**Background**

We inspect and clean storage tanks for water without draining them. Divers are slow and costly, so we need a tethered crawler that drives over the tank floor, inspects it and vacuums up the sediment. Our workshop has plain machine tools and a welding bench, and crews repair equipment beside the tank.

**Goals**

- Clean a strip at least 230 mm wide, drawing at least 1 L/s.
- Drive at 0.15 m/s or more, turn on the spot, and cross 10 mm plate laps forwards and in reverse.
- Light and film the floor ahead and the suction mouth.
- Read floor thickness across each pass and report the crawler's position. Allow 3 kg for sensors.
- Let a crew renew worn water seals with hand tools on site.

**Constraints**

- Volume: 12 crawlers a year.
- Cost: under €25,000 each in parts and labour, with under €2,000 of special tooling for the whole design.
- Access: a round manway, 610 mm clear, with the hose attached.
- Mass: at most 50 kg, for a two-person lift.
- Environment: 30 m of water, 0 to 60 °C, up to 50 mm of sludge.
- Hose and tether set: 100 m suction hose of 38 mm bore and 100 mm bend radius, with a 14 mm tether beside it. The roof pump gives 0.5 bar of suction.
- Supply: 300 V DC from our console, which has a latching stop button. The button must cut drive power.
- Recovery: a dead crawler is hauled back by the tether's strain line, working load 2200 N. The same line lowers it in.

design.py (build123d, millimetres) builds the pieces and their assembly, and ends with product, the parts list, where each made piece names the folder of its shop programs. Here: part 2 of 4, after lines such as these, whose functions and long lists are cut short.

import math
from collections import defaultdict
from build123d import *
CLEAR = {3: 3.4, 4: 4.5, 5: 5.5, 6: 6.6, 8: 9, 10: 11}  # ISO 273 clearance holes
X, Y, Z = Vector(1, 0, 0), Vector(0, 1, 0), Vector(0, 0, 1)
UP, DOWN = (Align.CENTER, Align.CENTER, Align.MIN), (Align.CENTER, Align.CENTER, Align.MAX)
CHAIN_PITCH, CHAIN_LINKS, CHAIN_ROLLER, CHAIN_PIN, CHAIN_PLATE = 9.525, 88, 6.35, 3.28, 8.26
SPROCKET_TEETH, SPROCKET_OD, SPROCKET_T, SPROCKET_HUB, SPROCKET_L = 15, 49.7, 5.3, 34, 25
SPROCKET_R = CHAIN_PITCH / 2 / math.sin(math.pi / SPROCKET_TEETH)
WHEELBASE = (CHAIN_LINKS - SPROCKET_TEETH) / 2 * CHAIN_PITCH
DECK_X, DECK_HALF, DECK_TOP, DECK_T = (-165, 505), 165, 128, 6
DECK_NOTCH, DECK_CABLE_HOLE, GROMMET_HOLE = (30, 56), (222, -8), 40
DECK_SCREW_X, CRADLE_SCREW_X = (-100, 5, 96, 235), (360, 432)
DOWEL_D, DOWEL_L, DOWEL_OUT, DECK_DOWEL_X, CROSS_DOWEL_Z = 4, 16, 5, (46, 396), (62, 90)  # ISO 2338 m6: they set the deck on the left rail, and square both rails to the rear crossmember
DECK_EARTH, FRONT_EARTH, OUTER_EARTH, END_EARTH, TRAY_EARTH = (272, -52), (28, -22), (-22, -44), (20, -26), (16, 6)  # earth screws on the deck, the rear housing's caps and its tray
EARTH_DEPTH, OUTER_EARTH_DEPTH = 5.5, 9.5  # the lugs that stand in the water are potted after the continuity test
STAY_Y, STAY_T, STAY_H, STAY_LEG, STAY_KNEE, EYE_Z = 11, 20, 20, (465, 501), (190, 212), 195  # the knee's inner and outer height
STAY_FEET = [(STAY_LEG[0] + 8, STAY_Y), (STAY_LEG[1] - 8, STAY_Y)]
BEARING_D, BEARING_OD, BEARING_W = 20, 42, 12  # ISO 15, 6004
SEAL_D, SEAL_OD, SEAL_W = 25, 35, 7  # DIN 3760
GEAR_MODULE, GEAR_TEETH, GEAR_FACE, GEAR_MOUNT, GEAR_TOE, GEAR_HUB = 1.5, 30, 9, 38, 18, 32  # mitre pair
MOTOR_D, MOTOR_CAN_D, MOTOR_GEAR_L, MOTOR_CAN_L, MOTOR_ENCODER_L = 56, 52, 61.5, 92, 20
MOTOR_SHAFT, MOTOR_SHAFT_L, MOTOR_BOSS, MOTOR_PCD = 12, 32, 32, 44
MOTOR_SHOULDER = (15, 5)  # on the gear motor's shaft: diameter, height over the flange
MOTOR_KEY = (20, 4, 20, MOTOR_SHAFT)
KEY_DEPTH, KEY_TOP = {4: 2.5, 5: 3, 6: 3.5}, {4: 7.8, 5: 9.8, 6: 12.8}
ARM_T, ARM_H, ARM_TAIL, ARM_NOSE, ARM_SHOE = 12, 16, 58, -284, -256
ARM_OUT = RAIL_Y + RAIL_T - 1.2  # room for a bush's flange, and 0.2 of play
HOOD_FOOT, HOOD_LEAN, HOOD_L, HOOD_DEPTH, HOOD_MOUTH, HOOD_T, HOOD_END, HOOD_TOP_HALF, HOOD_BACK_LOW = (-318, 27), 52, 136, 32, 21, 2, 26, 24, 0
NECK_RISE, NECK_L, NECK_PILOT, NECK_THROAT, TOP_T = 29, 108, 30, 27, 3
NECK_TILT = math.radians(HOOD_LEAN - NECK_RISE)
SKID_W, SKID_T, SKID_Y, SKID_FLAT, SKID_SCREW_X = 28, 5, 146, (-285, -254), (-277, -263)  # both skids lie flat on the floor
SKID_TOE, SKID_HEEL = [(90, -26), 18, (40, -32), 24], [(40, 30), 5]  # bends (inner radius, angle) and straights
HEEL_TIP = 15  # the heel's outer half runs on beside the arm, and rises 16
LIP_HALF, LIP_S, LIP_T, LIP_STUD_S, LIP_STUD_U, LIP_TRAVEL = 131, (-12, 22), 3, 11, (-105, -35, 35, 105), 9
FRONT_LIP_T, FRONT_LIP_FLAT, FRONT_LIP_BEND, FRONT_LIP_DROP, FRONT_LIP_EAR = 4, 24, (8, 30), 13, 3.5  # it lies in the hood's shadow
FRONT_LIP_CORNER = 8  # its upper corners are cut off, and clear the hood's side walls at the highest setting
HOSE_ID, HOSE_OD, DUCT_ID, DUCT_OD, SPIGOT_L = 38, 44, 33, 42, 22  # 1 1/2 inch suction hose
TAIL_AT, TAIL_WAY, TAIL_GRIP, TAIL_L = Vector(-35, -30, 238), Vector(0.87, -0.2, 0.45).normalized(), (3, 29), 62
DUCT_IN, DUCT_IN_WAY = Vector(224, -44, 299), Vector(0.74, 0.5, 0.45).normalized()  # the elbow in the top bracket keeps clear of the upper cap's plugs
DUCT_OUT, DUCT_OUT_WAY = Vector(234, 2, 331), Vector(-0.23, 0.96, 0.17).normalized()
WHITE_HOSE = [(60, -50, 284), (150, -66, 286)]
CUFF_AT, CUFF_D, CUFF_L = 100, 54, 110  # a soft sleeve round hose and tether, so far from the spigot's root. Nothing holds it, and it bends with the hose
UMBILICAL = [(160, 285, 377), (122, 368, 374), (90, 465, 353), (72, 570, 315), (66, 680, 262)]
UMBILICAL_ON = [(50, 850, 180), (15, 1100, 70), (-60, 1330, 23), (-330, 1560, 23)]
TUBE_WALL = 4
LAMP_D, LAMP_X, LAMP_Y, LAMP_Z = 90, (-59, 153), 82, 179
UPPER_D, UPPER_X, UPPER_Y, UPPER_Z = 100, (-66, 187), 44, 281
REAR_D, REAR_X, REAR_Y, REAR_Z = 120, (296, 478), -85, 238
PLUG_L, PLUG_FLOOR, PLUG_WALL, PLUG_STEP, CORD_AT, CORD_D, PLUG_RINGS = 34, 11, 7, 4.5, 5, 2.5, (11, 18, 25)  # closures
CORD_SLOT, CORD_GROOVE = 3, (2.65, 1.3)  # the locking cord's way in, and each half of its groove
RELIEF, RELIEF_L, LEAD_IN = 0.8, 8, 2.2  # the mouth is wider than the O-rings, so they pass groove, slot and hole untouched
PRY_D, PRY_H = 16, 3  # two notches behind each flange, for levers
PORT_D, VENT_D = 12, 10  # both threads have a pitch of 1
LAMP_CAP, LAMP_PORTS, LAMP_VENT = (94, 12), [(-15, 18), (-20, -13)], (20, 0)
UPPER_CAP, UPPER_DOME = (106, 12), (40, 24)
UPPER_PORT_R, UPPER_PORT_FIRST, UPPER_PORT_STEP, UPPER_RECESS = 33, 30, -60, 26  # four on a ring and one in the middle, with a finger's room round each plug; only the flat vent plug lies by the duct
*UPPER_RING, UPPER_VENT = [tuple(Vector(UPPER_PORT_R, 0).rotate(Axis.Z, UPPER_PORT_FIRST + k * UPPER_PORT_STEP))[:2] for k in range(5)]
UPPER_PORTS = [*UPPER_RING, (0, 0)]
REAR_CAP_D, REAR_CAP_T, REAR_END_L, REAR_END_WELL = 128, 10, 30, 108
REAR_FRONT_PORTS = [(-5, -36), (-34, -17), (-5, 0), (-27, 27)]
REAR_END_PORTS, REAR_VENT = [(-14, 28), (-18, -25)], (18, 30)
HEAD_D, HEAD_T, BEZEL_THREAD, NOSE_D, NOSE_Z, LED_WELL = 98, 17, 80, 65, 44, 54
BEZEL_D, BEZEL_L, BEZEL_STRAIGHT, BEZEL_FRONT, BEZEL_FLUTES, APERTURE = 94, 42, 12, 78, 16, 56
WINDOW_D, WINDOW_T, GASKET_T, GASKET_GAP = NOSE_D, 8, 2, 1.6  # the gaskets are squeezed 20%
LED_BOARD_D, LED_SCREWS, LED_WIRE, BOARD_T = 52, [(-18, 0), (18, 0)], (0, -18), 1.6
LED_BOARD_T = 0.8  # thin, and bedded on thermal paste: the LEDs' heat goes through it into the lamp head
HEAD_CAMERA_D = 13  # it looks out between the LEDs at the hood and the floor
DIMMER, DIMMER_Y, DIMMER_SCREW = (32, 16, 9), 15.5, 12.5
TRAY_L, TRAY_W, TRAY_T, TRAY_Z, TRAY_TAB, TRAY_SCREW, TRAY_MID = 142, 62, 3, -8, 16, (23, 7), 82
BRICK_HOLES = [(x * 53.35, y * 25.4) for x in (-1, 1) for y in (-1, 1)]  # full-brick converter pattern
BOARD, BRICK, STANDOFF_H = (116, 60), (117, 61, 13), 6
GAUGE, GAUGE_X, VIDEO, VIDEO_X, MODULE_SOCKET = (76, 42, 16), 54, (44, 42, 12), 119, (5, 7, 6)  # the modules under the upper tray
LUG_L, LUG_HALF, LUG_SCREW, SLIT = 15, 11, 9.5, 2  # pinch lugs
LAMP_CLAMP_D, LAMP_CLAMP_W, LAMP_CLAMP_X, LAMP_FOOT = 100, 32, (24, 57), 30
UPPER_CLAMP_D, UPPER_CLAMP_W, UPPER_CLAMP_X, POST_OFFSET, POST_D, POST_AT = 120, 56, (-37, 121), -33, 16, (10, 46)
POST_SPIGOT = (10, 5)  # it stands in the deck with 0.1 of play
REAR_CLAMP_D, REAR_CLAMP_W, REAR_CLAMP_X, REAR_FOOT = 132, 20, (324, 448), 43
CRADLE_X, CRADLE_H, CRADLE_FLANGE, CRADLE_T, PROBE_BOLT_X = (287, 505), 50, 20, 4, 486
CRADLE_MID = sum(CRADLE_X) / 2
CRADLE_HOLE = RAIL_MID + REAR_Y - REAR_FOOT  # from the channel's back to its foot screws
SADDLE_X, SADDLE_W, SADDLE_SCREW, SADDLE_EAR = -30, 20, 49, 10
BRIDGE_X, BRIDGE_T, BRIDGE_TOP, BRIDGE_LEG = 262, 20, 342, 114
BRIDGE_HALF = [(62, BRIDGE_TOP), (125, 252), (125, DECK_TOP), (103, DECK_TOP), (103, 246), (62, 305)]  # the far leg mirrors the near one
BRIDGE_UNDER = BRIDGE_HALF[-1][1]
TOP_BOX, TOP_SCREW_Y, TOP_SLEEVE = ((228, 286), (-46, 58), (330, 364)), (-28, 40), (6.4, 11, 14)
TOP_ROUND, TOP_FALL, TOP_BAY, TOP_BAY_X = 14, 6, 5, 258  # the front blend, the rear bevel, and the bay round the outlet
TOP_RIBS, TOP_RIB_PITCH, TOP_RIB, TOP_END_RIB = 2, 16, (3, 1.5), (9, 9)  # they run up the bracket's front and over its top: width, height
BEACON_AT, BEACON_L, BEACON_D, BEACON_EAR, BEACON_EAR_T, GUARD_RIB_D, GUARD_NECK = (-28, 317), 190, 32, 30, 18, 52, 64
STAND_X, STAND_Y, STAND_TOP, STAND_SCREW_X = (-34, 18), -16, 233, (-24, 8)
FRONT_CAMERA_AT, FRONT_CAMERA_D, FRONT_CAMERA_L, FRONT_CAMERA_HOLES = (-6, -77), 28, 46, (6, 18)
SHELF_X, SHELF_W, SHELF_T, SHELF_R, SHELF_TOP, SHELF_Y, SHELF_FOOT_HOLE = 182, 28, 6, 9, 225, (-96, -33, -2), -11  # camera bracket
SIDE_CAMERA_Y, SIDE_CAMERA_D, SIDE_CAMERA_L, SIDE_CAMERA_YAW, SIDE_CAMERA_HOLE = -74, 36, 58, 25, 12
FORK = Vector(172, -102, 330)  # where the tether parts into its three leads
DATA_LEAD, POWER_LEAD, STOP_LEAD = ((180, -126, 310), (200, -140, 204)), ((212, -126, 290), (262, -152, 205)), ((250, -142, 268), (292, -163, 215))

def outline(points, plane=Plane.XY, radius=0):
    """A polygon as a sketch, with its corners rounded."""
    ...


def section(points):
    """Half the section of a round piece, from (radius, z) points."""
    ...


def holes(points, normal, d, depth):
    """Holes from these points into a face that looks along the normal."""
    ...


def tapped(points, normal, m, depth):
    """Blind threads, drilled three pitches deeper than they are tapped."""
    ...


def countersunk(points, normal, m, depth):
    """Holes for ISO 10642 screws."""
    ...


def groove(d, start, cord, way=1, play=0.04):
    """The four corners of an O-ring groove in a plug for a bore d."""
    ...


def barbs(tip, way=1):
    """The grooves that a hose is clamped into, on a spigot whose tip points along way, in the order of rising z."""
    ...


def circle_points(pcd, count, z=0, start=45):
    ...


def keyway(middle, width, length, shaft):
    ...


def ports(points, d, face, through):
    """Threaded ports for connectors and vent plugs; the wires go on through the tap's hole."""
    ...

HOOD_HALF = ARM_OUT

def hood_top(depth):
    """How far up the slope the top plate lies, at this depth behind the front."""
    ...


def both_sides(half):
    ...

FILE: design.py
def strip(start, heading, moves, t):
    """The side view of a bent strip: straights (length) and bends (inner radius, angle to the left), along its middle."""
    left, right, p, way = [], [], Vector(*start), Vector(1, 0).rotate(Axis.Z, heading)
    beside = lambda at, along, side: at + along.rotate(Axis.Z, 90) * (side * t / 2)
    ends = [Edge.make_line(beside(p, way, 1), beside(p, way, -1))]
    for move in moves:
        if isinstance(move, tuple):
            about = Axis(p + way.rotate(Axis.Z, math.copysign(90, move[1])) * (move[0] + t / 2), Z)
            turn = lambda v, part: about.position + (v - about.position).rotate(Axis.Z, move[1] * part)
            for side, edges in ((1, left), (-1, right)):
                edges.append(Edge.make_three_point_arc(*[turn(beside(p, way, side), part) for part in (0, 0.5, 1)]))
            p, way = turn(p, 1), way.rotate(Axis.Z, move[1])
        else:
            for side, edges in ((1, left), (-1, right)):
                edges.append(Edge.make_line(beside(p, way, side), beside(p + way * move, way, side)))
            p += way * move
    return Plane.XZ * Face(Wire(left + right + ends + [Edge.make_line(beside(p, way, 1), beside(p, way, -1))]))


ARM_Y = ARM_OUT - ARM_T / 2


def make_left_skid():
    with BuildPart() as skid:
        extrude(strip((SKID_FLAT[1], SKID_T / 2), 180, [SKID_FLAT[1] - SKID_FLAT[0], *SKID_TOE], SKID_T), SKID_W / 2, both=True)
        extrude(strip((SKID_FLAT[1], SKID_T / 2), 0, SKID_HEEL, SKID_T), SKID_W / 2, both=True)
        extrude(strip((SKID_FLAT[1], SKID_T / 2), 0, [SKID_HEEL[0], SKID_HEEL[1] + HEEL_TIP], SKID_T), SKID_W / 2, dir=-Y)
        countersunk([(x, SKID_Y - ARM_Y, 0) for x in SKID_SCREW_X], -Z, 4, SKID_T)
    return skid.part


def make_right_skid():
    left = make_left_skid()
    with BuildPart() as skid:
        add(left)
        mirror(about=Plane.XZ, mode=Mode.REPLACE)
    return skid.part


def make_mouth_lip():
    with BuildPart() as lip:
        with BuildSketch():
            with Locations((0, sum(LIP_S) / 2)):
                RectangleRounded(2 * LIP_HALF, LIP_S[1] - LIP_S[0], 2)
            with Locations(*[(u, LIP_STUD_S - 3.5) for u in LIP_STUD_U]):
                SlotCenterToCenter(LIP_TRAVEL, CLEAR[4], rotation=90, mode=Mode.SUBTRACT)  # floor gap 3 to 10
        extrude(amount=LIP_T)
    return lip.part


FRONT_LIP_HALF, FRONT_LIP_SLOT = HOOD_HALF - 0.8, LIP_STUD_S - 2


def make_front_lip():
    """x runs up the hood's slope. The ends stop short over the skids."""
    with BuildPart() as lip:
        for half, drop in ((LIP_HALF, FRONT_LIP_DROP), (FRONT_LIP_HALF, FRONT_LIP_EAR)):
            extrude(strip((LIP_S[1], FRONT_LIP_T / 2), 180, [FRONT_LIP_FLAT, FRONT_LIP_BEND, drop], FRONT_LIP_T), half, both=True)
        with BuildSketch(), Locations(*[(FRONT_LIP_SLOT, u) for u in LIP_STUD_U]):
            SlotCenterToCenter(LIP_TRAVEL, CLEAR[4])  # floor gap 3 to 10
        extrude(amount=FRONT_LIP_T, mode=Mode.SUBTRACT)
        chamfer(lip.edges().filter_by(Axis.Z).group_by(Axis.X)[-1], FRONT_LIP_CORNER)
    return lip.part


def make_lip_strip():
    with BuildPart() as bar:
        with BuildSketch():
            RectangleRounded(2 * LIP_HALF, 16, 2)
        extrude(amount=HOOD_T)
        holes([(u, 0, HOOD_T) for u in LIP_STUD_U], Z, CLEAR[4], HOOD_T)
    return bar.part


def make_hose_tail():
    r, bore, end = HOSE_ID / 2, DUCT_ID / 2, TAIL_L + SPIGOT_L
    with BuildPart() as tail:
        revolve(section([(bore, -SPIGOT_L), (r - 1, -SPIGOT_L), (r, 2 - SPIGOT_L), *barbs(-SPIGOT_L, -1), (r, TAIL_GRIP[1]), (r + 1.5, TAIL_GRIP[1]), (HOSE_OD / 2, TAIL_L), (r, TAIL_L), *barbs(end), (r, end - 2), (r - 1, end), (bore, end)]), Axis.Z)
    return tail.part


def facing(origin, way):
    """A frame that looks along a way, with its y upward."""
    return Plane(origin, x_dir=Z.cross(way), z_dir=way)


TAIL = facing(TAIL_AT, TAIL_WAY)
STAND_PINCH = (-7, HOSE_ID / 2 + 9, sum(TAIL_GRIP) / 2)


def make_hose_stand():
    grip, camera = TAIL_GRIP[1] - TAIL_GRIP[0], [(FRONT_CAMERA_AT[0] + x, FRONT_CAMERA_AT[1], STAND_TOP - 8) for x in FRONT_CAMERA_HOLES]
    with BuildPart() as stand:
        with BuildSketch(Plane.XY.offset(DECK_TOP)), Locations((sum(STAND_X) / 2, STAND_Y)):
            RectangleRounded(STAND_X[1] - STAND_X[0], 16, 4)  # column
        extrude(amount=STAND_TOP - DECK_TOP)
        with BuildSketch(Plane.XZ), Locations((sum(STAND_X) / 2, (DECK_TOP + STAND_TOP) / 2)):
            RectangleRounded(30, 56, 10)
        extrude(amount=40, mode=Mode.SUBTRACT)
        with BuildSketch(Plane.XY.offset(STAND_TOP)), Locations((STAND_X[1] - 12, (STAND_Y + FRONT_CAMERA_AT[1] - 10) / 2)):
            RectangleRounded(24, STAND_Y - FRONT_CAMERA_AT[1] + 10, 4)  # the camera's shelf
        extrude(amount=-8)
        with BuildSketch(TAIL.offset(TAIL_GRIP[0])):
            Circle(HOSE_ID / 2 + 4.5)
            RectangleRounded(-2 * STAND_PINCH[0], STAND_PINCH[1] + 6, 2, align=(Align.CENTER, Align.MIN))
        extrude(amount=grip)
        with BuildSketch(TAIL.offset(TAIL_GRIP[0])):
            Circle(HOSE_ID / 2 + 0.05)
            Rectangle(SLIT, HOSE_ID, align=(Align.CENTER, Align.MIN))
        extrude(amount=grip, mode=Mode.SUBTRACT)
        with Locations(TAIL.offset(TAIL_GRIP[1])):
            Cylinder(HOSE_OD / 2 + 1.5, TAIL_L, align=UP, mode=Mode.SUBTRACT)
        with Locations(TAIL.offset(TAIL_GRIP[0])):
            Cylinder(HOSE_OD / 2 + 2.5, TAIL_L, align=DOWN, mode=Mode.SUBTRACT)
        holes([(STAND_X[1], UPPER_Y, UPPER_Z)], X, UPPER_CLAMP_D + 3, 80)  # clear of the upper clamp
        holes([TAIL.from_local_coords(STAND_PINCH)], -TAIL.x_dir, CLEAR[4], -2 * STAND_PINCH[0])
        holes([(x, STAND_Y, DECK_TOP) for x in STAND_SCREW_X], -Z, 3.8, 16)
        holes(camera, -Z, CLEAR[3], 8)
        holes(camera, -Z, 6.5, 4)
    return stand.part


def pipe(path, outer, inner=0):
    """A round section swept along a path."""
    start = Plane(path @ 0, z_dir=path % 0)
    return Solid.sweep(Face(Wire.make_circle(outer / 2, start), [Wire.make_circle(inner / 2, start)] if inner else []), path)


def make_top_bracket():
    (x0, x1), (y0, y1), (z0, z1) = TOP_BOX
    duct = Edge.make_spline([DUCT_IN, DUCT_OUT], tangents=[DUCT_IN_WAY, DUCT_OUT_WAY])
    mouths = [facing(DUCT_IN, -DUCT_IN_WAY), facing(DUCT_OUT, DUCT_OUT_WAY)]
    screws = [(BRIDGE_X + BRIDGE_T / 2, y, z1) for y in TOP_SCREW_Y]
    r, bore, (wide, high) = HOSE_ID / 2, DUCT_ID / 2 + 0.2, TOP_RIB
    with BuildPart() as spigot:
        revolve(section([(bore, 0), (r, 0), *barbs(SPIGOT_L), (r, SPIGOT_L - 2), (r - 0.8, SPIGOT_L), (bore, SPIGOT_L)]), Axis.Z)
    with BuildSketch() as side:
        Polygon((x0, z0), (x1, z0), (x1, z1 - TOP_FALL), (x1 - TOP_FALL, z1), (x0, z1), align=None)
        fillet(side.vertices().group_by(Axis.X)[0].sort_by(Axis.Y)[-1], TOP_ROUND)
    arch = lambda proud: outline([(x0 - proud, z0), (x1 - 2, z0), (x1 - 2, z1 - 2 * TOP_FALL), (BRIDGE_X - proud, z1 + proud), (x0 - proud, z1 + proud)])
    with BuildPart() as bracket:
        extrude(Plane.XZ.offset(-y1) * side.sketch, y1 - y0, dir=-Y)
        for y, t, proud in [(y0 + TOP_RIB_PITCH * (k + 1), wide, high) for k in range(TOP_RIBS)] + [(y0, *TOP_END_RIB)]:
            with BuildSketch(Plane.XZ.offset(-y)) as rib:
                add(arch(proud))
                fillet(rib.vertices().group_by(Axis.Y)[-1], TOP_ROUND + high)
            extrude(amount=t)
        with Locations((BRIDGE_X - 0.3, 0, BRIDGE_TOP)):
            Box(60, 200, 40, align=(Align.MIN, Align.CENTER, Align.MAX), mode=Mode.SUBTRACT)  # sits on the bridge
        with BuildSketch(Plane.XY.offset(z0)) as bay:  # room for the hose to bend aft
            across = lambda x: DUCT_OUT.Y - TOP_BAY - (x - DUCT_OUT.X) * DUCT_OUT_WAY.X / DUCT_OUT_WAY.Y
            Polygon((x0 - 10, across(x0 - 10)), (TOP_BAY_X, across(TOP_BAY_X)), (TOP_BAY_X, y1), (x0 - 10, y1), align=None)
        extrude(amount=2 * (z1 - z0), mode=Mode.SUBTRACT)
        with Locations(mouths[0]):
            Cylinder(HOSE_OD / 2 + 4, 40, align=UP, mode=Mode.SUBTRACT)
        add(pipe(duct, DUCT_OD))
        add(pipe(duct, DUCT_ID), mode=Mode.SUBTRACT)
        with Locations(*mouths):
            add(spigot.part)
        holes([(x, y, z + high) for x, y, z in screws], Z, TOP_SLEEVE[1] + 0.4, z1 + high - BRIDGE_TOP)
        holes([(x, y, z + high) for x, y, z in screws], Z, 16, z1 + high - BRIDGE_TOP - TOP_SLEEVE[2] + 1)
    return bracket.part


# ---------------------------------------------------------------- pressure housings

def lock_radius(d):
    """The relieved mouth of a tube d, where the locking cord lies."""
    return d / 2 - TUBE_WALL + RELIEF


def housing_tube(d, ends):
    r, lock, length = d / 2, lock_radius(d), ends[1] - ends[0]
    (width, depth), grooves = CORD_GROOVE, (CORD_AT, length - CORD_AT)
    cord = [(lock + a * depth, CORD_AT + b * width / 2) for a, b in ((0, -1), (1, -1), (1, 1), (0, 1))]
    mouth = [(r, 0.4), (r - 0.4, 0), (lock + 0.3, 0), (lock, 0.8), *cord, (lock, RELIEF_L), (r - TUBE_WALL, RELIEF_L + LEAD_IN)]
    revolve(section(mouth + [(a, length - z) for a, z in mouth[::-1]]), Axis.Z)
    with BuildSketch(Plane.XZ.offset(lock - depth)) as slots, Locations(*[(r / 2, z) for z in grooves]):
        SlotCenterToCenter(r, CORD_SLOT)  # the locking cord slides in along the tangent
    extrude(slots.sketch, 2 * TUBE_WALL, mode=Mode.SUBTRACT)
    holes([(r, 0, z) for z in grooves], X, CLEAR[4], 2 * TUBE_WALL)  # the screw that clocks the closure


def make_lamp_tube():
    with BuildPart() as tube:
        housing_tube(LAMP_D, LAMP_X)
    return tube.part


def make_upper_tube():
    with BuildPart() as tube:
        housing_tube(UPPER_D, UPPER_X)
    return tube.part


def make_rear_tube():
    with BuildPart() as tube:
        housing_tube(REAR_D, REAR_X)
    return tube.part


def pry_radius(d):
    """Where the middle of a pry notch lies."""
    return lock_radius(d) + 0.5 + PRY_D / 2


def closure(d, outside, hand, tray=False, recess=None):
    """A plug for a tube d, with its cord groove and three O-ring grooves, under the outside profile, which runs from the axis to the flange. hand: the side of its lock screw."""
    bore, lock = d - 2 * TUBE_WALL, lock_radius(d)
    r, land, room = bore / 2 - 0.04, lock - 0.05, bore / 2 - PLUG_WALL
    cord = [(a, -CORD_AT - b * CORD_GROOVE[0] / 2) for a, b in ((land, -1), (lock - CORD_GROOVE[1], -1), (lock - CORD_GROOVE[1], 1), (land, 1))]
    rings = [p for at in PLUG_RINGS for p in groove(bore, at, 3, -1)]
    recess = recess or room - PLUG_STEP
    floor = [(0, -PLUG_FLOOR)] if tray else [(recess, -PLUG_FLOOR), (recess, 0), (0, 0)]
    skirt = [(r, 2 - PLUG_L), (r - 0.7, -PLUG_L), (room + 0.5, -PLUG_L), (room, 0.5 - PLUG_L), (room, -PLUG_FLOOR)]
    revolve(section([*outside, (land, 0), *cord, (land, 0.3 - RELIEF_L), (r, 0.3 - RELIEF_L - LEAD_IN), *rings, *skirt, *floor]), Axis.Z)
    holes([(side * pry_radius(d), 0, 0) for side in (-1, 1)], -Z, PRY_D, PRY_H)
    tapped([(hand * land, 0, -CORD_AT)], hand * X, 4, 8.2)
    if tray:
        tapped([(side * TRAY_SCREW[0], TRAY_SCREW[1], -PLUG_FLOOR) for side in (-1, 1)], -Z, 4, 8.5)


def flange(d, t, edge=3):
    return [(d / 2 - edge, t), (d / 2, t - edge), (d / 2, 0.5), (d / 2 - 0.5, 0)]


def make_lamp_cap():
    t = LAMP_CAP[1]
    with BuildPart() as cap:
        closure(LAMP_D, [(0, t), *flange(*LAMP_CAP)], 1)
        ports(LAMP_PORTS, PORT_D, t, t)
        ports([LAMP_VENT], VENT_D, t, t)
    return cap.part


BEZEL_THREAD_Z = (HEAD_T + 3, HEAD_T + 16)


def make_lamp_head():
    r, thread, (start, end) = HEAD_D / 2, BEZEL_THREAD / 2, BEZEL_THREAD_Z
    nose = [(0, HEAD_T), (LED_WELL / 2, HEAD_T), (LED_WELL / 2, NOSE_Z), (NOSE_D / 2 - 0.5, NOSE_Z), (NOSE_D / 2, NOSE_Z - 0.5), (NOSE_D / 2, end)]
    nose += [(thread - 1.2, end), (thread, end - 1.2), (thread, start), (thread - 1.2, start), (thread - 1.2, HEAD_T)]
    with BuildPart() as head:
        closure(LAMP_D, nose + [(r - 2, HEAD_T), (r, HEAD_T - 2), (r, 3), (r - 3, 0)], -1)
        tapped([(*p, HEAD_T) for p in LED_SCREWS], Z, 3, 8)
        tapped([(side * DIMMER_SCREW, DIMMER_Y, 0) for side in (-1, 1)], -Z, 3, 8)
        holes([(*LED_WIRE, HEAD_T)], Z, 8.5, HEAD_T)
        ports([(0, 0)], PORT_D, HEAD_T, HEAD_T)  # the head camera
    return head.part


WINDOW_Z = NOSE_Z + GASKET_GAP
BEZEL_TAPPED = BEZEL_THREAD_Z[1] - HEAD_T + 1
FLUTE = [Vector(BEZEL_D / 2 + 1.2, 0, BEZEL_STRAIGHT + 3), Vector(BEZEL_FRONT / 2 + 2.4, 0, BEZEL_L - 3)]  # the middle line of a grip flute
FLUTE_D = 6


def make_bezel():
    r, thread, lip, pocket = BEZEL_D / 2, BEZEL_THREAD / 2, WINDOW_Z + WINDOW_T + GASKET_GAP - HEAD_T, NOSE_D / 2 + 0.1
    outside = [(r - 0.5, 0), (r, 0.5), (r, BEZEL_STRAIGHT), (BEZEL_FRONT / 2, BEZEL_L - 2), (BEZEL_FRONT / 2 - 3, BEZEL_L), (APERTURE / 2 + 2, BEZEL_L), (APERTURE / 2, BEZEL_L - 2)]
    inside = [(APERTURE / 2, lip), (pocket, lip), (pocket, BEZEL_TAPPED + 4), (thread + 0.2, BEZEL_TAPPED + 4), (thread + 0.2, BEZEL_TAPPED), (thread, BEZEL_TAPPED), (thread, 0.5), (thread + 0.5, 0)]
    run = FLUTE[1] - FLUTE[0]
    with BuildPart() as flute:
        with BuildSketch(Plane(FLUTE[0] + run / 2, x_dir=run, z_dir=Y)):
            SlotCenterToCenter(run.length, FLUTE_D)
            split(bisect_by=Plane.XZ)
        revolve(axis=Axis(FLUTE[0], run))
    with BuildPart() as bezel:
        revolve(section(outside + inside), Axis.Z)
        with PolarLocations(0, BEZEL_FLUTES, 180 / BEZEL_FLUTES):
            add(flute.part, mode=Mode.SUBTRACT)
    return bezel.part


def make_window_gasket():
    with BuildPart() as gasket:
        with BuildSketch():
            Circle(NOSE_D / 2)
            Circle(LED_WELL / 2 - 1, mode=Mode.SUBTRACT)
        extrude(amount=GASKET_T)
    return gasket.part


def make_upper_nose():
    r, (crown, high) = UPPER_CAP[0] / 2, UPPER_DOME
    with BuildPart() as cap:
        closure(UPPER_D, [(0, high), (crown / 2, high), (r - 14, high - 4), (r - 5, high - 10), (r - 5, 10), (r - 2, 10), (r, 8), (r, 7), (r - 1.2, 7), (r - 1.2, 4.5), (r, 4.5), (r, 1), (r - 1, 0)], -1, tray=True)
        ports([(0, 0)], PORT_D, high, high + PLUG_FLOOR)
    return cap.part


def make_upper_cap():
    t = UPPER_CAP[1]
    with BuildPart() as cap:
        closure(UPPER_D, [(0, t), *flange(*UPPER_CAP)], 1, recess=UPPER_RECESS)
        ports(UPPER_PORTS, PORT_D, t, t + PLUG_FLOOR)
        ports([UPPER_VENT], VENT_D, t, t + PLUG_FLOOR)
    return cap.part


def make_rear_front_cap():
    with BuildPart() as cap:
        closure(REAR_D, [(0, REAR_CAP_T), *flange(REAR_CAP_D, REAR_CAP_T)], -1)
        tapped([(*FRONT_EARTH, 0)], -Z, 4, EARTH_DEPTH)
        tapped([(*OUTER_EARTH, REAR_CAP_T)], Z, 4, OUTER_EARTH_DEPTH)
        ports(REAR_FRONT_PORTS, PORT_D, REAR_CAP_T, REAR_CAP_T)
    return cap.part


REAR_END_FLOOR = 6  # the floor of the well that shields the plugs


def make_rear_end_cap():
    well = REAR_END_WELL / 2
    with BuildPart() as cap:
        closure(REAR_D, [(0, REAR_END_FLOOR), (well, REAR_END_FLOOR), (well, REAR_END_L - 1), (well + 1, REAR_END_L), *flange(REAR_CAP_D, REAR_END_L, 4)], 1, tray=True)
        tapped([(*END_EARTH, -PLUG_FLOOR)], -Z, 4, EARTH_DEPTH)
        ports(REAR_END_PORTS, PORT_D, REAR_END_FLOOR, REAR_END_FLOOR + PLUG_FLOOR)
        ports([REAR_VENT], VENT_D, REAR_END_FLOOR, REAR_END_FLOOR + PLUG_FLOOR)
    return cap.part


TRAY_TAB_RISE = TRAY_SCREW[1] - TRAY_Z - 2 * TRAY_T  # from the bend to the screw


def module_holes(size):
    """Two threads in opposite corners of a module."""
    return [(side * (size[0] / 2 - 6), side * (size[1] / 2 - 7)) for side in (-1, 1)]


TRAY_HOLES = [(at + x, y) for at, points in ((TRAY_MID, BRICK_HOLES), (GAUGE_X, module_holes(GAUGE)), (VIDEO_X, module_holes(VIDEO))) for x, y in points]


def make_tray():
    with BuildPart() as tray:
        extrude(strip((TRAY_L, TRAY_Z + TRAY_T / 2), 180, [TRAY_L - 2 * TRAY_T, (TRAY_T, -90), TRAY_TAB_RISE], TRAY_T), TRAY_W / 2, both=True)
        Box(6 * TRAY_T, TRAY_W - 2 * TRAY_TAB, 60, mode=Mode.SUBTRACT)  # leaves two tabs, with the wires' way between them
        with BuildSketch(Plane.YZ), Locations(*[(side * TRAY_SCREW[0], TRAY_SCREW[1]) for side in (-1, 1)]):
            Circle(TRAY_TAB / 2)
        extrude(amount=TRAY_T)
        holes([(TRAY_T, side * TRAY_SCREW[0], TRAY_SCREW[1]) for side in (-1, 1)], X, CLEAR[4], TRAY_T)
        holes([(*p, TRAY_Z + TRAY_T) for p in TRAY_HOLES], Z, CLEAR[3], TRAY_T)
        holes([(*TRAY_EARTH, TRAY_Z + TRAY_T)], Z, 4, TRAY_T)  # tapped M4
    return tray.part


def tray_board():
    with BuildSketch() as board:
        RectangleRounded(*BOARD, 2)
        with Locations(*BRICK_HOLES):
            Circle(1.6, mode=Mode.SUBTRACT)
    return board.sketch


def make_drive_board():
    with BuildPart() as board:
        extrude(tray_board(), BOARD_T)
    return board.part


def make_control_board():
    with BuildPart() as board:
        extrude(tray_board(), BOARD_T)
    return board.part


def make_lamp_board():
    with BuildPart() as board:
        Cylinder(LED_BOARD_D / 2, LED_BOARD_T, align=UP)
        holes([(*p, LED_BOARD_T) for p in LED_SCREWS], Z, 3.2, LED_BOARD_T)
        holes([(0, 0, LED_BOARD_T)], Z, HEAD_CAMERA_D + 1, LED_BOARD_T)
    return board.part

# ---------------------------------------------------------------- clamps and stands

def pinch_clamp(bore, d, width, foot, blend):
    """A slit ring on a foot, with pinch lugs toward +x."""
    r = d / 2
    with BuildSketch() as ring:
        Circle(r)
        Polygon(*foot, align=None)
        Rectangle(r + LUG_L, 2 * LUG_HALF, align=(Align.MIN, Align.CENTER))
        corners = [v for v in ring.vertices() if abs(math.hypot(v.X, v.Y) - r) < 1e-3 and len([e for e in ring.edges().filter_by(GeomType.LINE) if e.distance_to(v) < 1e-3]) == 1]
        fillet(corners, blend)
        fillet(ring.vertices().group_by(Axis.X)[-1], 1)
    extrude(ring.sketch, width)
    holes([(0, 0, width)], Z, bore, width)
    Box(r + LUG_L, SLIT, width, align=(Align.MIN, Align.CENTER, Align.MIN), mode=Mode.SUBTRACT)
    holes([(r + LUG_SCREW, LUG_HALF, width / 2)], Y, 5, 2 * LUG_HALF)  # tapped M5 under the slit
    holes([(r + LUG_SCREW, LUG_HALF, width / 2)], Y, CLEAR[5], LUG_HALF)


def make_lamp_clamp():
    low, half = DECK_TOP - LAMP_Z, LAMP_FOOT + 6
    with BuildPart() as clamp:
        pinch_clamp(LAMP_D, LAMP_CLAMP_D, LAMP_CLAMP_W, [(-half, low), (half, low), (half, -20), (-half, -20)], 8.5)
        tapped([(side * LAMP_FOOT, low, LAMP_CLAMP_W / 2) for side in (-1, 1)], -Y, 5, 11.5)
    return clamp.part


def make_upper_clamp():
    low, half = -UPPER_CLAMP_D / 2, POST_D / 2 + 2
    with BuildPart() as clamp:
        pinch_clamp(UPPER_D, UPPER_CLAMP_D, UPPER_CLAMP_W, [(POST_OFFSET - half, low), (POST_OFFSET + half, low), (POST_OFFSET + half + 16, low + 10), (POST_OFFSET - half, -20)], 8.5)
        with Locations((0, -low - 1.5, 0)):
            Box(60, 10, UPPER_CLAMP_W, align=(Align.CENTER, Align.MIN, Align.MIN), mode=Mode.SUBTRACT)  # the flat on top
        tapped([(POST_OFFSET, low, z) for z in POST_AT], -Y, 6, 13)
    return clamp.part


def make_rear_clamp():
    low = DECK_TOP - REAR_Z
    with BuildPart() as clamp:
        pinch_clamp(REAR_D, REAR_CLAMP_D, REAR_CLAMP_W, [(-REAR_FOOT, low), (REAR_FOOT, low), (REAR_FOOT, -30), (-REAR_FOOT, -30)], 8.5)
        holes([(0, low + CRADLE_H / 2 - 1, REAR_CLAMP_W)], Z, 32, REAR_CLAMP_W)  # drain and cable way
        for side in (-1, 1):
            tapped([(side * REAR_FOOT, low + CRADLE_H / 2, REAR_CLAMP_W / 2)], side * X, 6, 14)
    return clamp.part


def make_post():
    r, bore, high, spigot, low = POST_D / 2, CLEAR[6] / 2, UPPER_Z - UPPER_CLAMP_D / 2 - DECK_TOP, POST_SPIGOT[0] / 2 - 0.05, -POST_SPIGOT[1]
    with BuildPart() as post:
        revolve(section([(bore + 0.4, low), (spigot - 0.5, low), (spigot, low + 0.5), (spigot, 0), (r - 0.4, 0), (r, 0.4), (r, high - 0.4), (r - 0.4, high), (bore + 0.4, high), (bore, high - 0.4), (bore, low + 0.4)]), Axis.Z)
    return post.part


def make_lamp_saddle():
    with BuildPart() as saddle:
        with BuildSketch() as side:
            Polygon(*both_sides([(SADDLE_SCREW + 7, 0), (SADDLE_SCREW + 7, SADDLE_EAR), (SADDLE_SCREW - 9, SADDLE_EAR), (SADDLE_SCREW - 18, 16)]), align=None)
            with Locations((0, LAMP_Z - DECK_TOP)):
                Circle(LAMP_D / 2, mode=Mode.SUBTRACT)
            fillet([v for v in side.vertices() if abs(abs(v.X) - SADDLE_SCREW + 9) < 1e-3], 6.5)
        extrude(amount=SADDLE_W)
        holes([(a * SADDLE_SCREW, SADDLE_EAR, SADDLE_W / 2) for a in (-1, 1)], Y, CLEAR[5], SADDLE_EAR)
    return saddle.part


def make_cradle_rail():
    half, web = (CRADLE_X[1] - CRADLE_X[0]) / 2, [x + REAR_CLAMP_W / 2 - CRADLE_MID for x in REAR_CLAMP_X] + [a * (PROBE_BOLT_X - CRADLE_MID) for a in (-1, 1)]
    with BuildPart() as rail:
        with BuildSketch(Plane.YZ):
            Rectangle(CRADLE_FLANGE, CRADLE_H, align=(Align.MIN, Align.CENTER))
            with Locations((CRADLE_T, 0)):
                Rectangle(CRADLE_FLANGE, CRADLE_H - 2 * CRADLE_T, align=(Align.MIN, Align.CENTER), mode=Mode.SUBTRACT)
        extrude(amount=half, both=True)
        holes([(x, 0, 0) for x in web], -Y, CLEAR[6], CRADLE_T)
        holes([(x - CRADLE_MID, CRADLE_HOLE, -CRADLE_H / 2) for x in CRADLE_SCREW_X], -Z, CLEAR[5], CRADLE_T)
        holes([(x - CRADLE_MID, CRADLE_HOLE, CRADLE_H / 2) for x in CRADLE_SCREW_X], Z, 9.5, CRADLE_T)  # the foot screws drop in here
    return rail.part


def make_bridge():
    with BuildPart() as bridge:
        with BuildSketch() as arch:
            Polygon(*[(-x, y) for x, y in BRIDGE_HALF], *BRIDGE_HALF[::-1], align=None)
            fillet([v for v in arch.vertices() if v.Y > DECK_TOP + 1], 12)
        extrude(amount=BRIDGE_T, dir=Z)
        tapped([(side * BRIDGE_LEG, DECK_TOP, BRIDGE_T / 2) for side in (-1, 1)], -Y, 8, 21)
        tapped([(y, BRIDGE_TOP, BRIDGE_T / 2) for y in TOP_SCREW_Y], Y, 6, 13)
        tapped([(BEACON_AT[0] + a * BEACON_EAR, BEACON_AT[1], BRIDGE_T) for a in (-1, 1)], Z, 5, 12)
        tapped([(STAY_Y, BRIDGE_UNDER, BRIDGE_T / 2)], -Y, 8, 17)
    return bridge.part


def make_stay():
    """It carries the swivel eye. Its foot takes the pull into the deck, and the bridge holds its nose down. It is drawn in x and height."""
    (front, back), pad, low = STAY_LEG, BRIDGE_X + BRIDGE_T + 8, BRIDGE_UNDER - STAY_H
    with BuildPart() as stay:
        with BuildSketch() as side:
            Polygon((BRIDGE_X, low), (pad, low), (front, STAY_KNEE[0]), (front, DECK_TOP), (back, DECK_TOP), (back, STAY_KNEE[1]), (pad, BRIDGE_UNDER), (BRIDGE_X, BRIDGE_UNDER), align=None)
            fillet([v for v in side.vertices() if v.X == front and v.Y > DECK_TOP], 20)
            fillet([v for v in side.vertices() if v.X == back and v.Y > DECK_TOP], 4)
        extrude(amount=STAY_T)
        holes([(BRIDGE_X + BRIDGE_T / 2, low, STAY_T / 2)], -Y, CLEAR[8], STAY_H)
        tapped([(x, DECK_TOP, STAY_T / 2) for x, _ in STAY_FEET], -Y, 8, 21)
        tapped([(back, EYE_Z, STAY_T / 2)], X, 10, 21)
    return stay.part


BEACON_SEAT, BEACON_LOCK = 50, 68  # where the beacon stops in its guard, and its lock screw
GUARD_SLOTS, GUARD_SLOT, GUARD_BAYS = 12, 5.5, [(75, 99), (109, 135), (145, 181)]  # between the ribs that stay whole, the flutes go through the wall and let the sound out


def make_beacon_guard():
    bore, wall, rib = BEACON_D / 2 + 0.25, GUARD_RIB_D / 2 - 3, GUARD_RIB_D / 2
    ribs = [p for z in range(14, GUARD_NECK - 14, 12) for p in ((wall - 3, z), (rib - 3, z + 2), (rib - 3, z + 6), (wall - 3, z + 8))] + [(wall - 3, GUARD_NECK - 1)]
    ribs += [p for z in range(GUARD_NECK, BEACON_L - 12, 12) for p in ((wall, z), (rib, z + 2), (rib, z + 6), (wall, z + 8))]
    with BuildPart() as guard:
        revolve(section([(bore - 4, 0), (wall - 3, 0), *ribs, (wall, BEACON_L - 3), (wall - 3, BEACON_L), (bore, BEACON_L), (bore, BEACON_SEAT), (bore - 4, BEACON_SEAT)]), Axis.Z)
        with BuildSketch():
            SlotCenterToCenter(2 * BEACON_EAR, 16)
            Circle(bore - 4, mode=Mode.SUBTRACT)
        extrude(amount=BEACON_EAR_T)
        with BuildSketch(Plane.XY.offset(GUARD_NECK)), PolarLocations(rib, GUARD_SLOTS, 180 / GUARD_SLOTS):
            Rectangle(4, GUARD_SLOT)  # flutes across the ribs
        extrude(amount=BEACON_L, mode=Mode.SUBTRACT)
        for start, end in GUARD_BAYS:
            with BuildSketch(Plane.XY.offset(start)), PolarLocations(wall - 2, GUARD_SLOTS, 180 / GUARD_SLOTS):
                Rectangle(12, GUARD_SLOT)
            extrude(amount=end - start, mode=Mode.SUBTRACT)
        holes([(a * BEACON_EAR, 0, BEACON_EAR_T) for a in (-1, 1)], Z, CLEAR[5], BEACON_EAR_T)
        holes([(0, -rib, 16)], -Y, 16, rib)  # the lead's way out
        Box(8, rib, 16, align=(Align.CENTER, Align.MAX, Align.MIN), mode=Mode.SUBTRACT)  # open to the foot, so the lead is laid in with its plug on
        holes([(rib, 0, BEACON_LOCK)], X, 5, rib)  # for a heat-set insert
    return guard.part


SHELF_MOVES = [SHELF_Y[2] - SHELF_Y[1] - SHELF_R - SHELF_T, (SHELF_R, -90), SHELF_TOP - DECK_TOP - 2 * (SHELF_R + SHELF_T), (SHELF_R, 90), SHELF_Y[1] - SHELF_R - SHELF_Y[0]]
SIDE_CAMERA_WAY = (-Y).rotate(Axis.Z, -SIDE_CAMERA_YAW)
SHELF_HOLES = [Vector(SIDE_CAMERA_Y, 0, SHELF_TOP - DECK_TOP) + SIDE_CAMERA_WAY.rotate(Axis.Z, -90) * (a * SIDE_CAMERA_HOLE) for a in (-1, 1)]


def make_camera_bracket():
    with BuildPart() as bracket:
        extrude(strip((SHELF_Y[2], SHELF_T / 2), 180, SHELF_MOVES, SHELF_T), SHELF_W / 2, both=True)
        holes([(SHELF_FOOT_HOLE, a * SHELF_W / 4, SHELF_T) for a in (-1, 1)], Z, CLEAR[5], SHELF_T)
        holes(SHELF_HOLES, Z, CLEAR[3], SHELF_T)
    return bracket.part


# ---------------------------------------------------------------- bought parts

SOCKET_HEAD = {3: (5.5, 2.5), 4: (7, 3), 5: (8.5, 4), 6: (10, 5), 8: (13, 6)}  # ISO 4762: head, key
BUTTON_HEAD = {4: (7.6, 2.2, 2.5), 6: (10.5, 3.3, 4)}  # ISO 7380: head, height, key
HEXAGON = {3: (5.5, 2, 2.4), 4: (7, 2.8, 3.2), 6: (10, 4, 5.2), 8: (13, 5.3, 6.8)}  # across flats, bolt head, nut
LARGE_WASHER = (6.4, 17, 3)  # DIN 7349, M6: it bridges the hole for the post's spigot


def shank(m, length):
    return [(0, -length), (m / 2 - 0.5, -length), (m / 2, 0.5 - length)]


def hexagon(across, start, height, mode=Mode.ADD):
    with BuildSketch(Plane.XY.offset(start)) as face:
        RegularPolygon(across / 2, 6, major_radius=False)
    extrude(face.sketch, height, mode=mode)


def make_cap_screw(m, length):
    head, key = SOCKET_HEAD[m]
    with BuildPart() as screw:
        revolve(section([*shank(m, length), (m / 2, 0), (head / 2, 0), (head / 2, 0.9 * m), (head / 2 - 0.4, m), (0, m)]), Axis.Z)
        hexagon(key, m, -0.55 * m, Mode.SUBTRACT)
    return screw.part


def make_button_screw(m, length):
    head, high, key = BUTTON_HEAD[m]
    with BuildPart() as screw:
        revolve(section([*shank(m, length), (m / 2, 0), (head / 2, 0), (head / 2, 0.15 * high), (0.42 * head, 0.55 * high), (0.26 * head, high), (0, high)]), Axis.Z)
        hexagon(key, high, -0.6 * high, Mode.SUBTRACT)
    return screw.part


def make_sunk_screw(m, length):
    with BuildPart() as screw:
        revolve(section([*shank(m, length), (m / 2, -0.62 * m), (1.12 * m, 0), (0, 0)]), Axis.Z)
        hexagon(0.6 * m, 0, -0.4 * m, Mode.SUBTRACT)
    return screw.part


def make_bolt(m, length):
    with BuildPart() as bolt:
        revolve(section([*shank(m, length), (m / 2, 0), (0, 0)]), Axis.Z)
        hexagon(HEXAGON[m][0], 0, HEXAGON[m][1])
    return bolt.part


def make_set_screw(m, length):
    with BuildPart() as screw:
        revolve(section([*shank(m, length), (m / 2, 0), (0, 0)]), Axis.Z)
        hexagon(m / 2, 0, -2, Mode.SUBTRACT)
    return screw.part


def make_tapping_screw(d, length):
    with BuildPart() as screw:
        revolve(section([(0, -length), (0.1 * d, -length), (d / 2, 0.8 * d - length), (d / 2, 0), (0.95 * d, 0), (0.95 * d, 0.48 * d), (0.62 * d, 0.83 * d), (0, 0.83 * d)]), Axis.Z)
        hexagon(0.6 * d, 0.83 * d, -2, Mode.SUBTRACT)
    return screw.part


def make_stud(m, length):
    with BuildPart() as stud:
        Cylinder(m / 2, length, align=UP)
        chamfer(stud.edges().group_by(Axis.Z)[-1], 0.45)
    return stud.part


def make_dowel():
    with BuildPart() as dowel:
        Cylinder(DOWEL_D / 2, DOWEL_L, align=UP)
        chamfer(dowel.edges().filter_by(GeomType.CIRCLE), 0.4)
    return dowel.part


def make_nut(m, collar=0):
    across, _, high = HEXAGON[m]
    with BuildPart() as nut:
        hexagon(across, 0, high)
        if collar:
            Cylinder(0.47 * across, high + collar, align=UP)
        Cylinder(m / 2, high + collar, align=UP, mode=Mode.SUBTRACT)
    return nut.part


def make_dome_nut():
    with BuildPart() as nut:
        hexagon(HEXAGON[6][0], 0, 4.8)
        Cylinder(4.75, 12, align=UP)
        fillet(nut.edges().group_by(Axis.Z)[-1], 4.5)
        Cylinder(3, 7.2, align=UP, mode=Mode.SUBTRACT)
    return nut.part


def make_ring(bore, outside, t):
    with BuildPart() as ring:
        Cylinder(outside / 2, t, align=UP)
        Cylinder(bore / 2, t, align=UP, mode=Mode.SUBTRACT)
    return ring.part


def make_insert():
    with BuildPart() as insert:
        Cylinder(2.5, 6, align=DOWN)
        Cylinder(2, 6, align=DOWN, mode=Mode.SUBTRACT)
    return insert.part


def make_top_sleeve():
    bore, outside, length = TOP_SLEEVE
    with BuildPart() as part:
        revolve(section([(bore / 2, 0), (outside / 2, 0), (outside / 2, length - 1), (7.5, length - 1), (7.5, length), (bore / 2, length)]), Axis.Z)
    return part.part


def make_o_ring(bore, cord):
    with BuildPart() as ring:
        Torus((bore + cord) / 2, cord / 2)
    return ring.part


def make_locking_cord(d):
    r = lock_radius(d)
    gap = math.degrees(2.5 / r)  # it ends at the lock screw
    with BuildPart() as cord:
        with BuildSketch(Plane.XZ.rotated((0, 0, gap))), Locations((r, 0)):
            Circle(CORD_D / 2)
        revolve(axis=Axis.Z, revolution_arc=270 - gap)
        with BuildSketch(Plane.YZ), Locations((-r, 0)):
            Circle(CORD_D / 2)
        extrude(amount=0.7 * r)  # the tail that it is pulled out by
    return cord.part


def make_key(width, length):
    with BuildPart() as key:
        with BuildSketch():
            SlotOverall(length, width)
        extrude(amount=width)
        chamfer(key.edges().group_by(Axis.Z)[0] + key.edges().group_by(Axis.Z)[-1], 0.3)
    return key.part


def make_shaft_seal():
    r, w = SEAL_D / 2 - 0.2, SEAL_W  # the lip grips the sleeve
    h = SEAL_OD / 2 + 0.12 - r  # the rubber case is oversize
    ring = [(0.93, 0), (1, 0.1), (1, 0.9), (0.93, 1), (0.76, 1), (0.72, 0.95), (0.72, 0.28)]
    lips = [(0.3, 0.28), (0.25, 0.42), (0.41, 0.62), (0.36, 0.88), (0.23, 0.95), (0, 0.72), (0.1, 0.28), (0.1, 0.1), (0.22, 0)]
    with BuildPart() as seal:
        revolve(section([(r + a * h, b * w) for a, b in ring] + [(r + a * w, b * w) for a, b in lips]), Axis.Z)
    return seal.part


def make_bush():
    with BuildPart() as bush:
        revolve(section([(4, 1), (7.5, 1), (7.5, 0), (5, 0), (5, -3.7), (4.55, -4.5), (4, -4.5)]), Axis.Z)
    return bush.part


def make_shoulder_screw():
    with BuildPart() as screw:
        revolve(section([*shank(6, 11), (3, -2.6), (2.3, -2.6), (2.3, 0), (3.98, 0), (3.98, 16), (6.5, 16), (6.5, 21), (6, 21.5), (0, 21.5)]), Axis.Z)
        hexagon(4, 21.5, -3.3, Mode.SUBTRACT)
    return screw.part


SWIVEL_BASE, SWIVEL_NECK, SWIVEL_HEAD = (17, 6), (12, 9), (17, 4)  # across, and height
EYE_BORE, EYE_BAR, EYE_MIDDLE = 28, 9, 29


def make_swivel_screw():
    (across, base), (neck, collar), (head, high) = SWIVEL_BASE, SWIVEL_NECK, SWIVEL_HEAD
    top = base + collar
    with BuildPart() as screw:
        revolve(section([*shank(10, 18), (5, 0), (neck / 2, 0), (neck / 2, top), (head / 2, top), (head / 2, top + high - 1), (head / 2 - 1, top + high), (0, top + high)]), Axis.Z)
        hexagon(across, 0, base)
    return screw.part


def make_swivel_eye():
    (_, base), (neck, collar), (head, high) = SWIVEL_BASE, SWIVEL_NECK, SWIVEL_HEAD
    with BuildPart() as eye:
        with Locations(Location((0, 0, EYE_MIDDLE), (90, 0, 0))):
            Torus((EYE_BORE + EYE_BAR) / 2, EYE_BAR / 2)
        with Locations((0, 0, base + 0.05)):
            Cylinder(head / 2 + 3, collar - 0.1, align=UP)
        holes([(0, 0, base + collar)], Z, neck + 0.1, base + collar)
        holes([(0, 0, base + collar - 0.05)], -Z, head + 0.5, high + 2)
    return eye.part


def make_standoff():
    with BuildPart() as standoff:
        hexagon(5.5, 0, STANDOFF_H)
        revolve(section([*shank(3, 6), (1.5, 0), (0, 0)]), Axis.Z)
        holes([(0, 0, STANDOFF_H)], Z, 3, 4.5)
    return standoff.part


def make_gearbox():
    with BuildPart() as box:
        Cylinder(MOTOR_D / 2, MOTOR_GEAR_L, align=DOWN)
        chamfer(box.edges().filter_by(GeomType.CIRCLE), 0.4)
        Cylinder(MOTOR_BOSS / 2, 4, align=UP)
        holes(circle_points(MOTOR_PCD, 4), Z, 5, 10)
        holes([(0, 0, 4)], Z, MOTOR_SHOULDER[0] + 0.2, 14)
    return box.part


def make_motor():
    with BuildPart() as motor:
        with Locations((0, 0, -MOTOR_GEAR_L)):
            Cylinder(MOTOR_CAN_D / 2, MOTOR_CAN_L, align=DOWN)
        fillet(motor.edges().group_by(Axis.Z)[0], 1.5)
    return motor.part


MOTOR_END = MOTOR_GEAR_L + MOTOR_CAN_L + MOTOR_ENCODER_L


def make_encoder():
    with BuildPart() as encoder:
        with Locations((0, 0, -MOTOR_END)):
            Cylinder(0.45 * MOTOR_CAN_D, MOTOR_ENCODER_L, align=UP)
            Box(15, 5, 4.5, align=DOWN)  # six-way plug
    return encoder.part


def make_motor_shaft():
    step, high = MOTOR_SHOULDER
    with BuildPart() as shaft:
        revolve(section([(0, -10), (step / 2, -10), (step / 2, high), (MOTOR_SHAFT / 2, high), (MOTOR_SHAFT / 2, MOTOR_SHAFT_L - 0.4), (MOTOR_SHAFT / 2 - 0.4, MOTOR_SHAFT_L), (0, MOTOR_SHAFT_L)]), Axis.Z)
        keyway(*MOTOR_KEY)
    return shaft.part


PINION_SCREW_Z, GEAR_BACKLASH = -31, 0.16


def mitre_gear(bore):
    """A straight mitre gear with its apex at the origin and a tooth gap toward +x."""
    cone, pressure = GEAR_MODULE * GEAR_TEETH / math.sqrt(2), math.radians(20)
    toe = 1 - GEAR_FACE / cone
    heel = lambda h, part=1: (part * (cone + h) / math.sqrt(2), part * (h - cone) / math.sqrt(2))
    involute = lambda a: math.tan(a) - a
    gap = lambda h: (cone + h) * ((math.pi * GEAR_MODULE / 4 + GEAR_BACKLASH / 4) / cone - involute(pressure) + involute(math.acos(cone * math.cos(pressure) / (cone + h))))
    heights = [k * GEAR_MODULE for k in (-1.25, -0.6, 0, 0.55, 1.1)]
    flanks = [Vector(heel(h)[0], side * gap(h), heel(h)[1]) for side in (1, -1) for h in heights[::side]]
    cutter = Solid.make_loft([Wire.make_polygon([p * part for p in flanks]) for part in (toe - 0.03, 1.03)], ruled=True)
    back, front = heel(-5), (toe * cone * math.sqrt(2) - GEAR_TOE, -GEAR_TOE)
    revolve(section([(bore / 2, -GEAR_MOUNT), (GEAR_HUB / 2, -GEAR_MOUNT), (GEAR_HUB / 2, back[1]), back, heel(GEAR_MODULE), heel(GEAR_MODULE, toe), front, (bore / 2, -GEAR_TOE)]), Axis.Z)
    with PolarLocations(0, GEAR_TEETH):
        add(cutter, mode=Mode.SUBTRACT)


def make_axle_gear():
    with BuildPart() as gear:
        mitre_gear(BEARING_D)
        Box(KEY_TOP[6], 6, GEAR_MOUNT, align=(Align.MIN, Align.CENTER, Align.MAX), mode=Mode.SUBTRACT)
    return gear.part


def make_pinion():
    with BuildPart() as gear:
        mitre_gear(MOTOR_SHAFT)
        Box(KEY_TOP[4], 4, GEAR_MOUNT, align=(Align.MIN, Align.CENTER, Align.MAX), mode=Mode.SUBTRACT)
        holes([(GEAR_HUB / 2, 0, PINION_SCREW_Z)], X, 5, GEAR_HUB / 2)
    return gear.part


def make_sprocket():
    seat, flank, t = 0.505 * CHAIN_ROLLER, 0.12 * CHAIN_ROLLER * (SPROCKET_TEETH + 2), math.radians(70 - 45 / SPROCKET_TEETH)
    tip, root, half, taper = SPROCKET_OD / 2, (SPROCKET_OD - CHAIN_PITCH) / 2, SPROCKET_T / 2, 0.13 * CHAIN_PITCH
    on_flank = lambda a, side: (SPROCKET_R - (seat + flank) * math.cos(t) + flank * math.cos(t - a), side * ((seat + flank) * math.sin(t) - flank * math.sin(t - a)))
    with BuildPart() as sprocket:
        revolve(section([(BEARING_D / 2, -half), (root, -half), (tip, taper - half), (tip, half - taper), (root, half), (SPROCKET_HUB / 2, half), (SPROCKET_HUB / 2, SPROCKET_L - half), (BEARING_D / 2, SPROCKET_L - half)]), Axis.Z)
        with BuildSketch(mode=Mode.PRIVATE) as gap:
            with BuildLine():
                ThreePointArc(on_flank(0, 1), (SPROCKET_R - seat, 0), on_flank(0, -1))
                for side in (-1, 1):
                    ThreePointArc(*[on_flank(a, side) for a in (0, -0.15, -0.3)])
                Line(on_flank(-0.3, 1), on_flank(-0.3, -1))
            make_face()
        with BuildSketch(), PolarLocations(0, SPROCKET_TEETH):
            add(gap.sketch)
        extrude(amount=half, both=True, mode=Mode.SUBTRACT)
        Box(KEY_TOP[6], 6, 2 * SPROCKET_L, align=(Align.MIN, Align.CENTER, Align.CENTER), mode=Mode.SUBTRACT)
        holes([(SPROCKET_HUB / 2, 0, SPROCKET_L / 2)], X, 6, SPROCKET_HUB / 2)
    return sprocket.part


def chain_pins():
    """The pins step by one pitch, clockwise from the top of the front sprocket."""
    run, half = WHEELBASE / CHAIN_PITCH, CHAIN_LINKS // 2
    middle = Vector(WHEELBASE / 2, 0)
    upper = [Vector(k * CHAIN_PITCH, SPROCKET_R) if k < run else Vector(WHEELBASE, 0) + Vector(0, SPROCKET_R).rotate(Axis.Z, (run - k) * 360 / SPROCKET_TEETH) for k in range(half)]
    return upper + [middle * 2 - p for p in upper]


def make_chain():
    pins = chain_pins()
    links = [Location((p + q) / 2, (0, 0, math.degrees(math.atan2(q.Y - p.Y, q.X - p.X)))) for p, q in zip(pins, pins[1:] + pins[:1])]
    with BuildPart() as chain:
        for start, t, some in ((2.86, 1.4, links[::2]), (4.32, 1.05, links[1::2])):  # inner and outer plates
            with BuildSketch(Plane.XY.offset(start), Plane.XY.offset(-start - t)), Locations(*some):
                SlotCenterToCenter(CHAIN_PITCH, CHAIN_PLATE)
            extrude(amount=t)
        with Locations(*pins):
            Cylinder(CHAIN_ROLLER / 2, 5.72)
            Cylinder(CHAIN_PIN / 2, 13.5)
    return chain.part


def ribbed(path, bore, valley, crest, pitch):
    """A corrugated hose along a path."""
    count = round(path.length / pitch)
    stations = [((k + part) / count, d) for k in range(count) for part, d in ((0, crest), (0.35, valley), (0.65, crest))] + [(1, crest)]
    ring = lambda s, d: Wire.make_circle(d / 2, facing(path @ s, path % s))
    add(Solid.make_loft([ring(s, d) for s, d in stations], ruled=True))
    add(Solid.make_loft([ring(s, bore) for s, d in stations[:1] + stations[1:-1:3] + stations[-1:]], ruled=True), mode=Mode.SUBTRACT)


def hose_path(start, way, through, end, end_way):
    """Straight over a spigot at each end, and a curve between them."""
    a, b = start + way * SPIGOT_L, end - end_way * SPIGOT_L
    return Wire([Edge.make_line(start, a), Edge.make_spline([a, *through, b], tangents=[way, end_way]), Edge.make_line(b, end)])


HOOD = Plane((HOOD_FOOT[0], 0, HOOD_FOOT[1]), x_dir=-Y, z_dir=Z.rotate(Axis.Y, -HOOD_LEAN)).location
HOOD_TOP = HOOD * Plane((0, hood_top(HOOD_DEPTH / 2), -HOOD_DEPTH / 2), x_dir=-X, z_dir=(0, math.cos(NECK_TILT), -math.sin(NECK_TILT))).location
NECK_SPIGOT = Plane(HOOD_TOP * Pos(0, 0, TOP_T + NECK_L - SPIGOT_L))
STRETCH_ENDS = [NECK_SPIGOT.offset(SPIGOT_L), TAIL.offset(-SPIGOT_L)]


def make_stretch_hose():
    with BuildPart() as hose:
        ribbed(Edge.make_spline([end.origin for end in STRETCH_ENDS], tangents=[end.z_dir for end in STRETCH_ENDS]), HOSE_ID, HOSE_ID + 2.5, HOSE_OD, 9)
    return hose.part


def make_white_hose():
    with BuildPart() as hose:
        add(pipe(hose_path(TAIL_AT + TAIL_WAY * TAIL_L, TAIL_WAY, WHITE_HOSE, DUCT_IN, DUCT_IN_WAY), HOSE_OD, HOSE_ID - 0.4))  # it is tight on its spigots, as the other hoses are
    return hose.part


OUTLET, UMBILICAL_D = facing(DUCT_OUT, DUCT_OUT_WAY), 46
CUFF = OUTLET.offset(CUFF_AT)
CUFF_CLIPS, CUFF_COLLAR = (CUFF_L - 26, CUFF_L - 9), (CUFF_L - 46, 12, 2.5)  # the collar: its start, width and height
TETHER_OUT, TETHER_LINE_D = (32, 6, -8), 14
TETHER_IN = (-37, 0, 54)  # the tether comes along the hose's far side


def make_cuff():
    r, (at, wide, high) = CUFF_D / 2, CUFF_COLLAR
    collar = [(r, at), (r + high, at + high), (r + high, at + wide - high), (r, at + wide)]
    with BuildPart() as cuff:
        revolve(section([(0, 0), (r - 2, 0), (r, 2), *collar, (r, CUFF_L - 1), (r - 1, CUFF_L), (0, CUFF_L)]), Axis.Z)
        for mouth, size, root in ((TETHER_OUT, 11, at - 2), (TETHER_IN, 9.5, 9)):  # the tether leaves and enters the moulding here
            with BuildSketch(Plane.XY.offset(mouth[2])), Locations(mouth[:2]):
                Circle(size)
            with BuildSketch(Plane.XY.offset(root)), Locations(Vector(*mouth[:2]).normalized() * (r - 5)):
                Circle(4.5)
            loft()
        holes([(0, 0, CUFF_L)], Z, HOSE_OD, CUFF_L - TETHER_OUT[2])
    return cuff.part


def umbilical_path():
    return Edge.make_spline([CUFF.offset(CUFF_L).origin, *UMBILICAL], tangents=[DUCT_OUT_WAY, (Vector(UMBILICAL_ON[0]) - UMBILICAL[-1]).normalized()])


def make_umbilical():
    """One hose from the spigot on. Its cover is plain as far as the cuff's end, and ribbed beyond."""
    with BuildPart() as hose:
        ribbed(umbilical_path(), HOSE_ID, UMBILICAL_D - 4, UMBILICAL_D, 8)
        with BuildSketch(OUTLET):
            Circle(HOSE_OD / 2)
            Circle(HOSE_ID / 2 - 0.2, mode=Mode.SUBTRACT)
        extrude(amount=CUFF_AT + CUFF_L + 1)
    return hose.part


TETHER_D, TETHER_WAY, FORK_WAY = 18, [(182, 20, 355), (171, -46, 349)], Vector(0.15, -0.85, -0.5).normalized()
LEADS = {"Data": (DATA_LEAD, 13), "Power": (POWER_LEAD, 11), "Stop": (STOP_LEAD, 6)}  # the ends of its connector, its diameter


def make_tether_tail():
    with BuildPart() as tail:
        add(pipe(Edge.make_spline([CUFF.from_local_coords(TETHER_OUT), *TETHER_WAY, FORK], tangents=[-DUCT_OUT_WAY, FORK_WAY]), TETHER_D))
        with Locations(FORK):
            Sphere(TETHER_D / 2 + 2.5)  # the moulded fork
        for k, ((start, end), d) in enumerate(LEADS.values()):
            add(pipe(Edge.make_spline([FORK, start], tangents=[(FORK_WAY + X * k).normalized(), (Vector(end) - start).normalized()]), d))
    return tail.part


def make_hose_clip(d):
    r = d / 2 - 0.2  # it bites into the hose
    with BuildPart() as clip:
        Cylinder(r + 0.8, 12)
        with Locations(Location((0, r + 4, 0), (0, 90, 0))):
            Cylinder(4.2, 16)  # worm housing
            Cylinder(3.2, 15, align=UP)
        Cylinder(r, 12, mode=Mode.SUBTRACT)
    return clip.part


P_CLIP_D, P_CLIP_REACH = 6, 14


def make_p_clip():
    with BuildPart() as clip:
        extrude(strip((P_CLIP_REACH + 7, 0.4), 180, [P_CLIP_REACH + 7, (P_CLIP_D / 2, -300)], 0.8), 7.5, both=True)
        with Locations((3.5, 0, 0.7)):
            Box(P_CLIP_REACH + 3.5, 15, 0.9, align=(Align.MIN, Align.CENTER, Align.MIN))  # the upper leg
        with Locations((2.8, 0, 0.7)):
            Box(1, 15, 1.8, align=(Align.MIN, Align.CENTER, Align.MIN))
        holes([(P_CLIP_REACH, 0, 1.6)], Z, 6.4, 1.6)
    return clip.part


TIED, TIE_BAND = (8, 6), (3.6, 1)  # the two leads' diameters; the strap's width and thickness
TIE_SPAN = sum(TIED) / 2


def make_cable_tie():
    (wide, t), r = TIE_BAND, TIED[0] / 2
    with BuildPart() as tie:
        with BuildSketch():
            with Locations((-TIED[1] / 2, 0)):
                SlotOverall(sum(TIED) + 2 * t, 2 * (r + t))
                SlotOverall(sum(TIED), 2 * r, mode=Mode.SUBTRACT)
        extrude(amount=wide / 2, both=True)
        with Locations((-TIED[1] / 2, r, 0)):
            Box(5.5, 4.5, wide + 2, align=(Align.CENTER, Align.MIN, Align.CENTER))  # the ratchet head
    return tie.part


def make_grommet(panel):
    bore, waist, rim = GROMMET_HOLE / 2 - 4, GROMMET_HOLE / 2, GROMMET_HOLE / 2 + 2.5
    half = [(bore, 0), (bore + 2, -2.5), (rim - 1.5, -2.5), (rim, 0), (waist, 0)]
    with BuildPart() as grommet:
        revolve(section(half + [(r, panel - z) for r, z in half[::-1]]), Axis.Z)
    return grommet.part


LUG_T, LUG_END = 0.8, (15, 0, 1.8)  # ring terminals, and where the wire leaves them


def make_earth_lug():
    with BuildPart() as lug:
        with BuildSketch():
            Circle(4)
            Rectangle(8, 3, align=(Align.MIN, Align.CENTER))
            Circle(2.15, mode=Mode.SUBTRACT)
        extrude(amount=LUG_T)
        with Locations(Plane(LUG_END, z_dir=X)):
            Cylinder(1.75, 9, align=DOWN)
    return lug.part
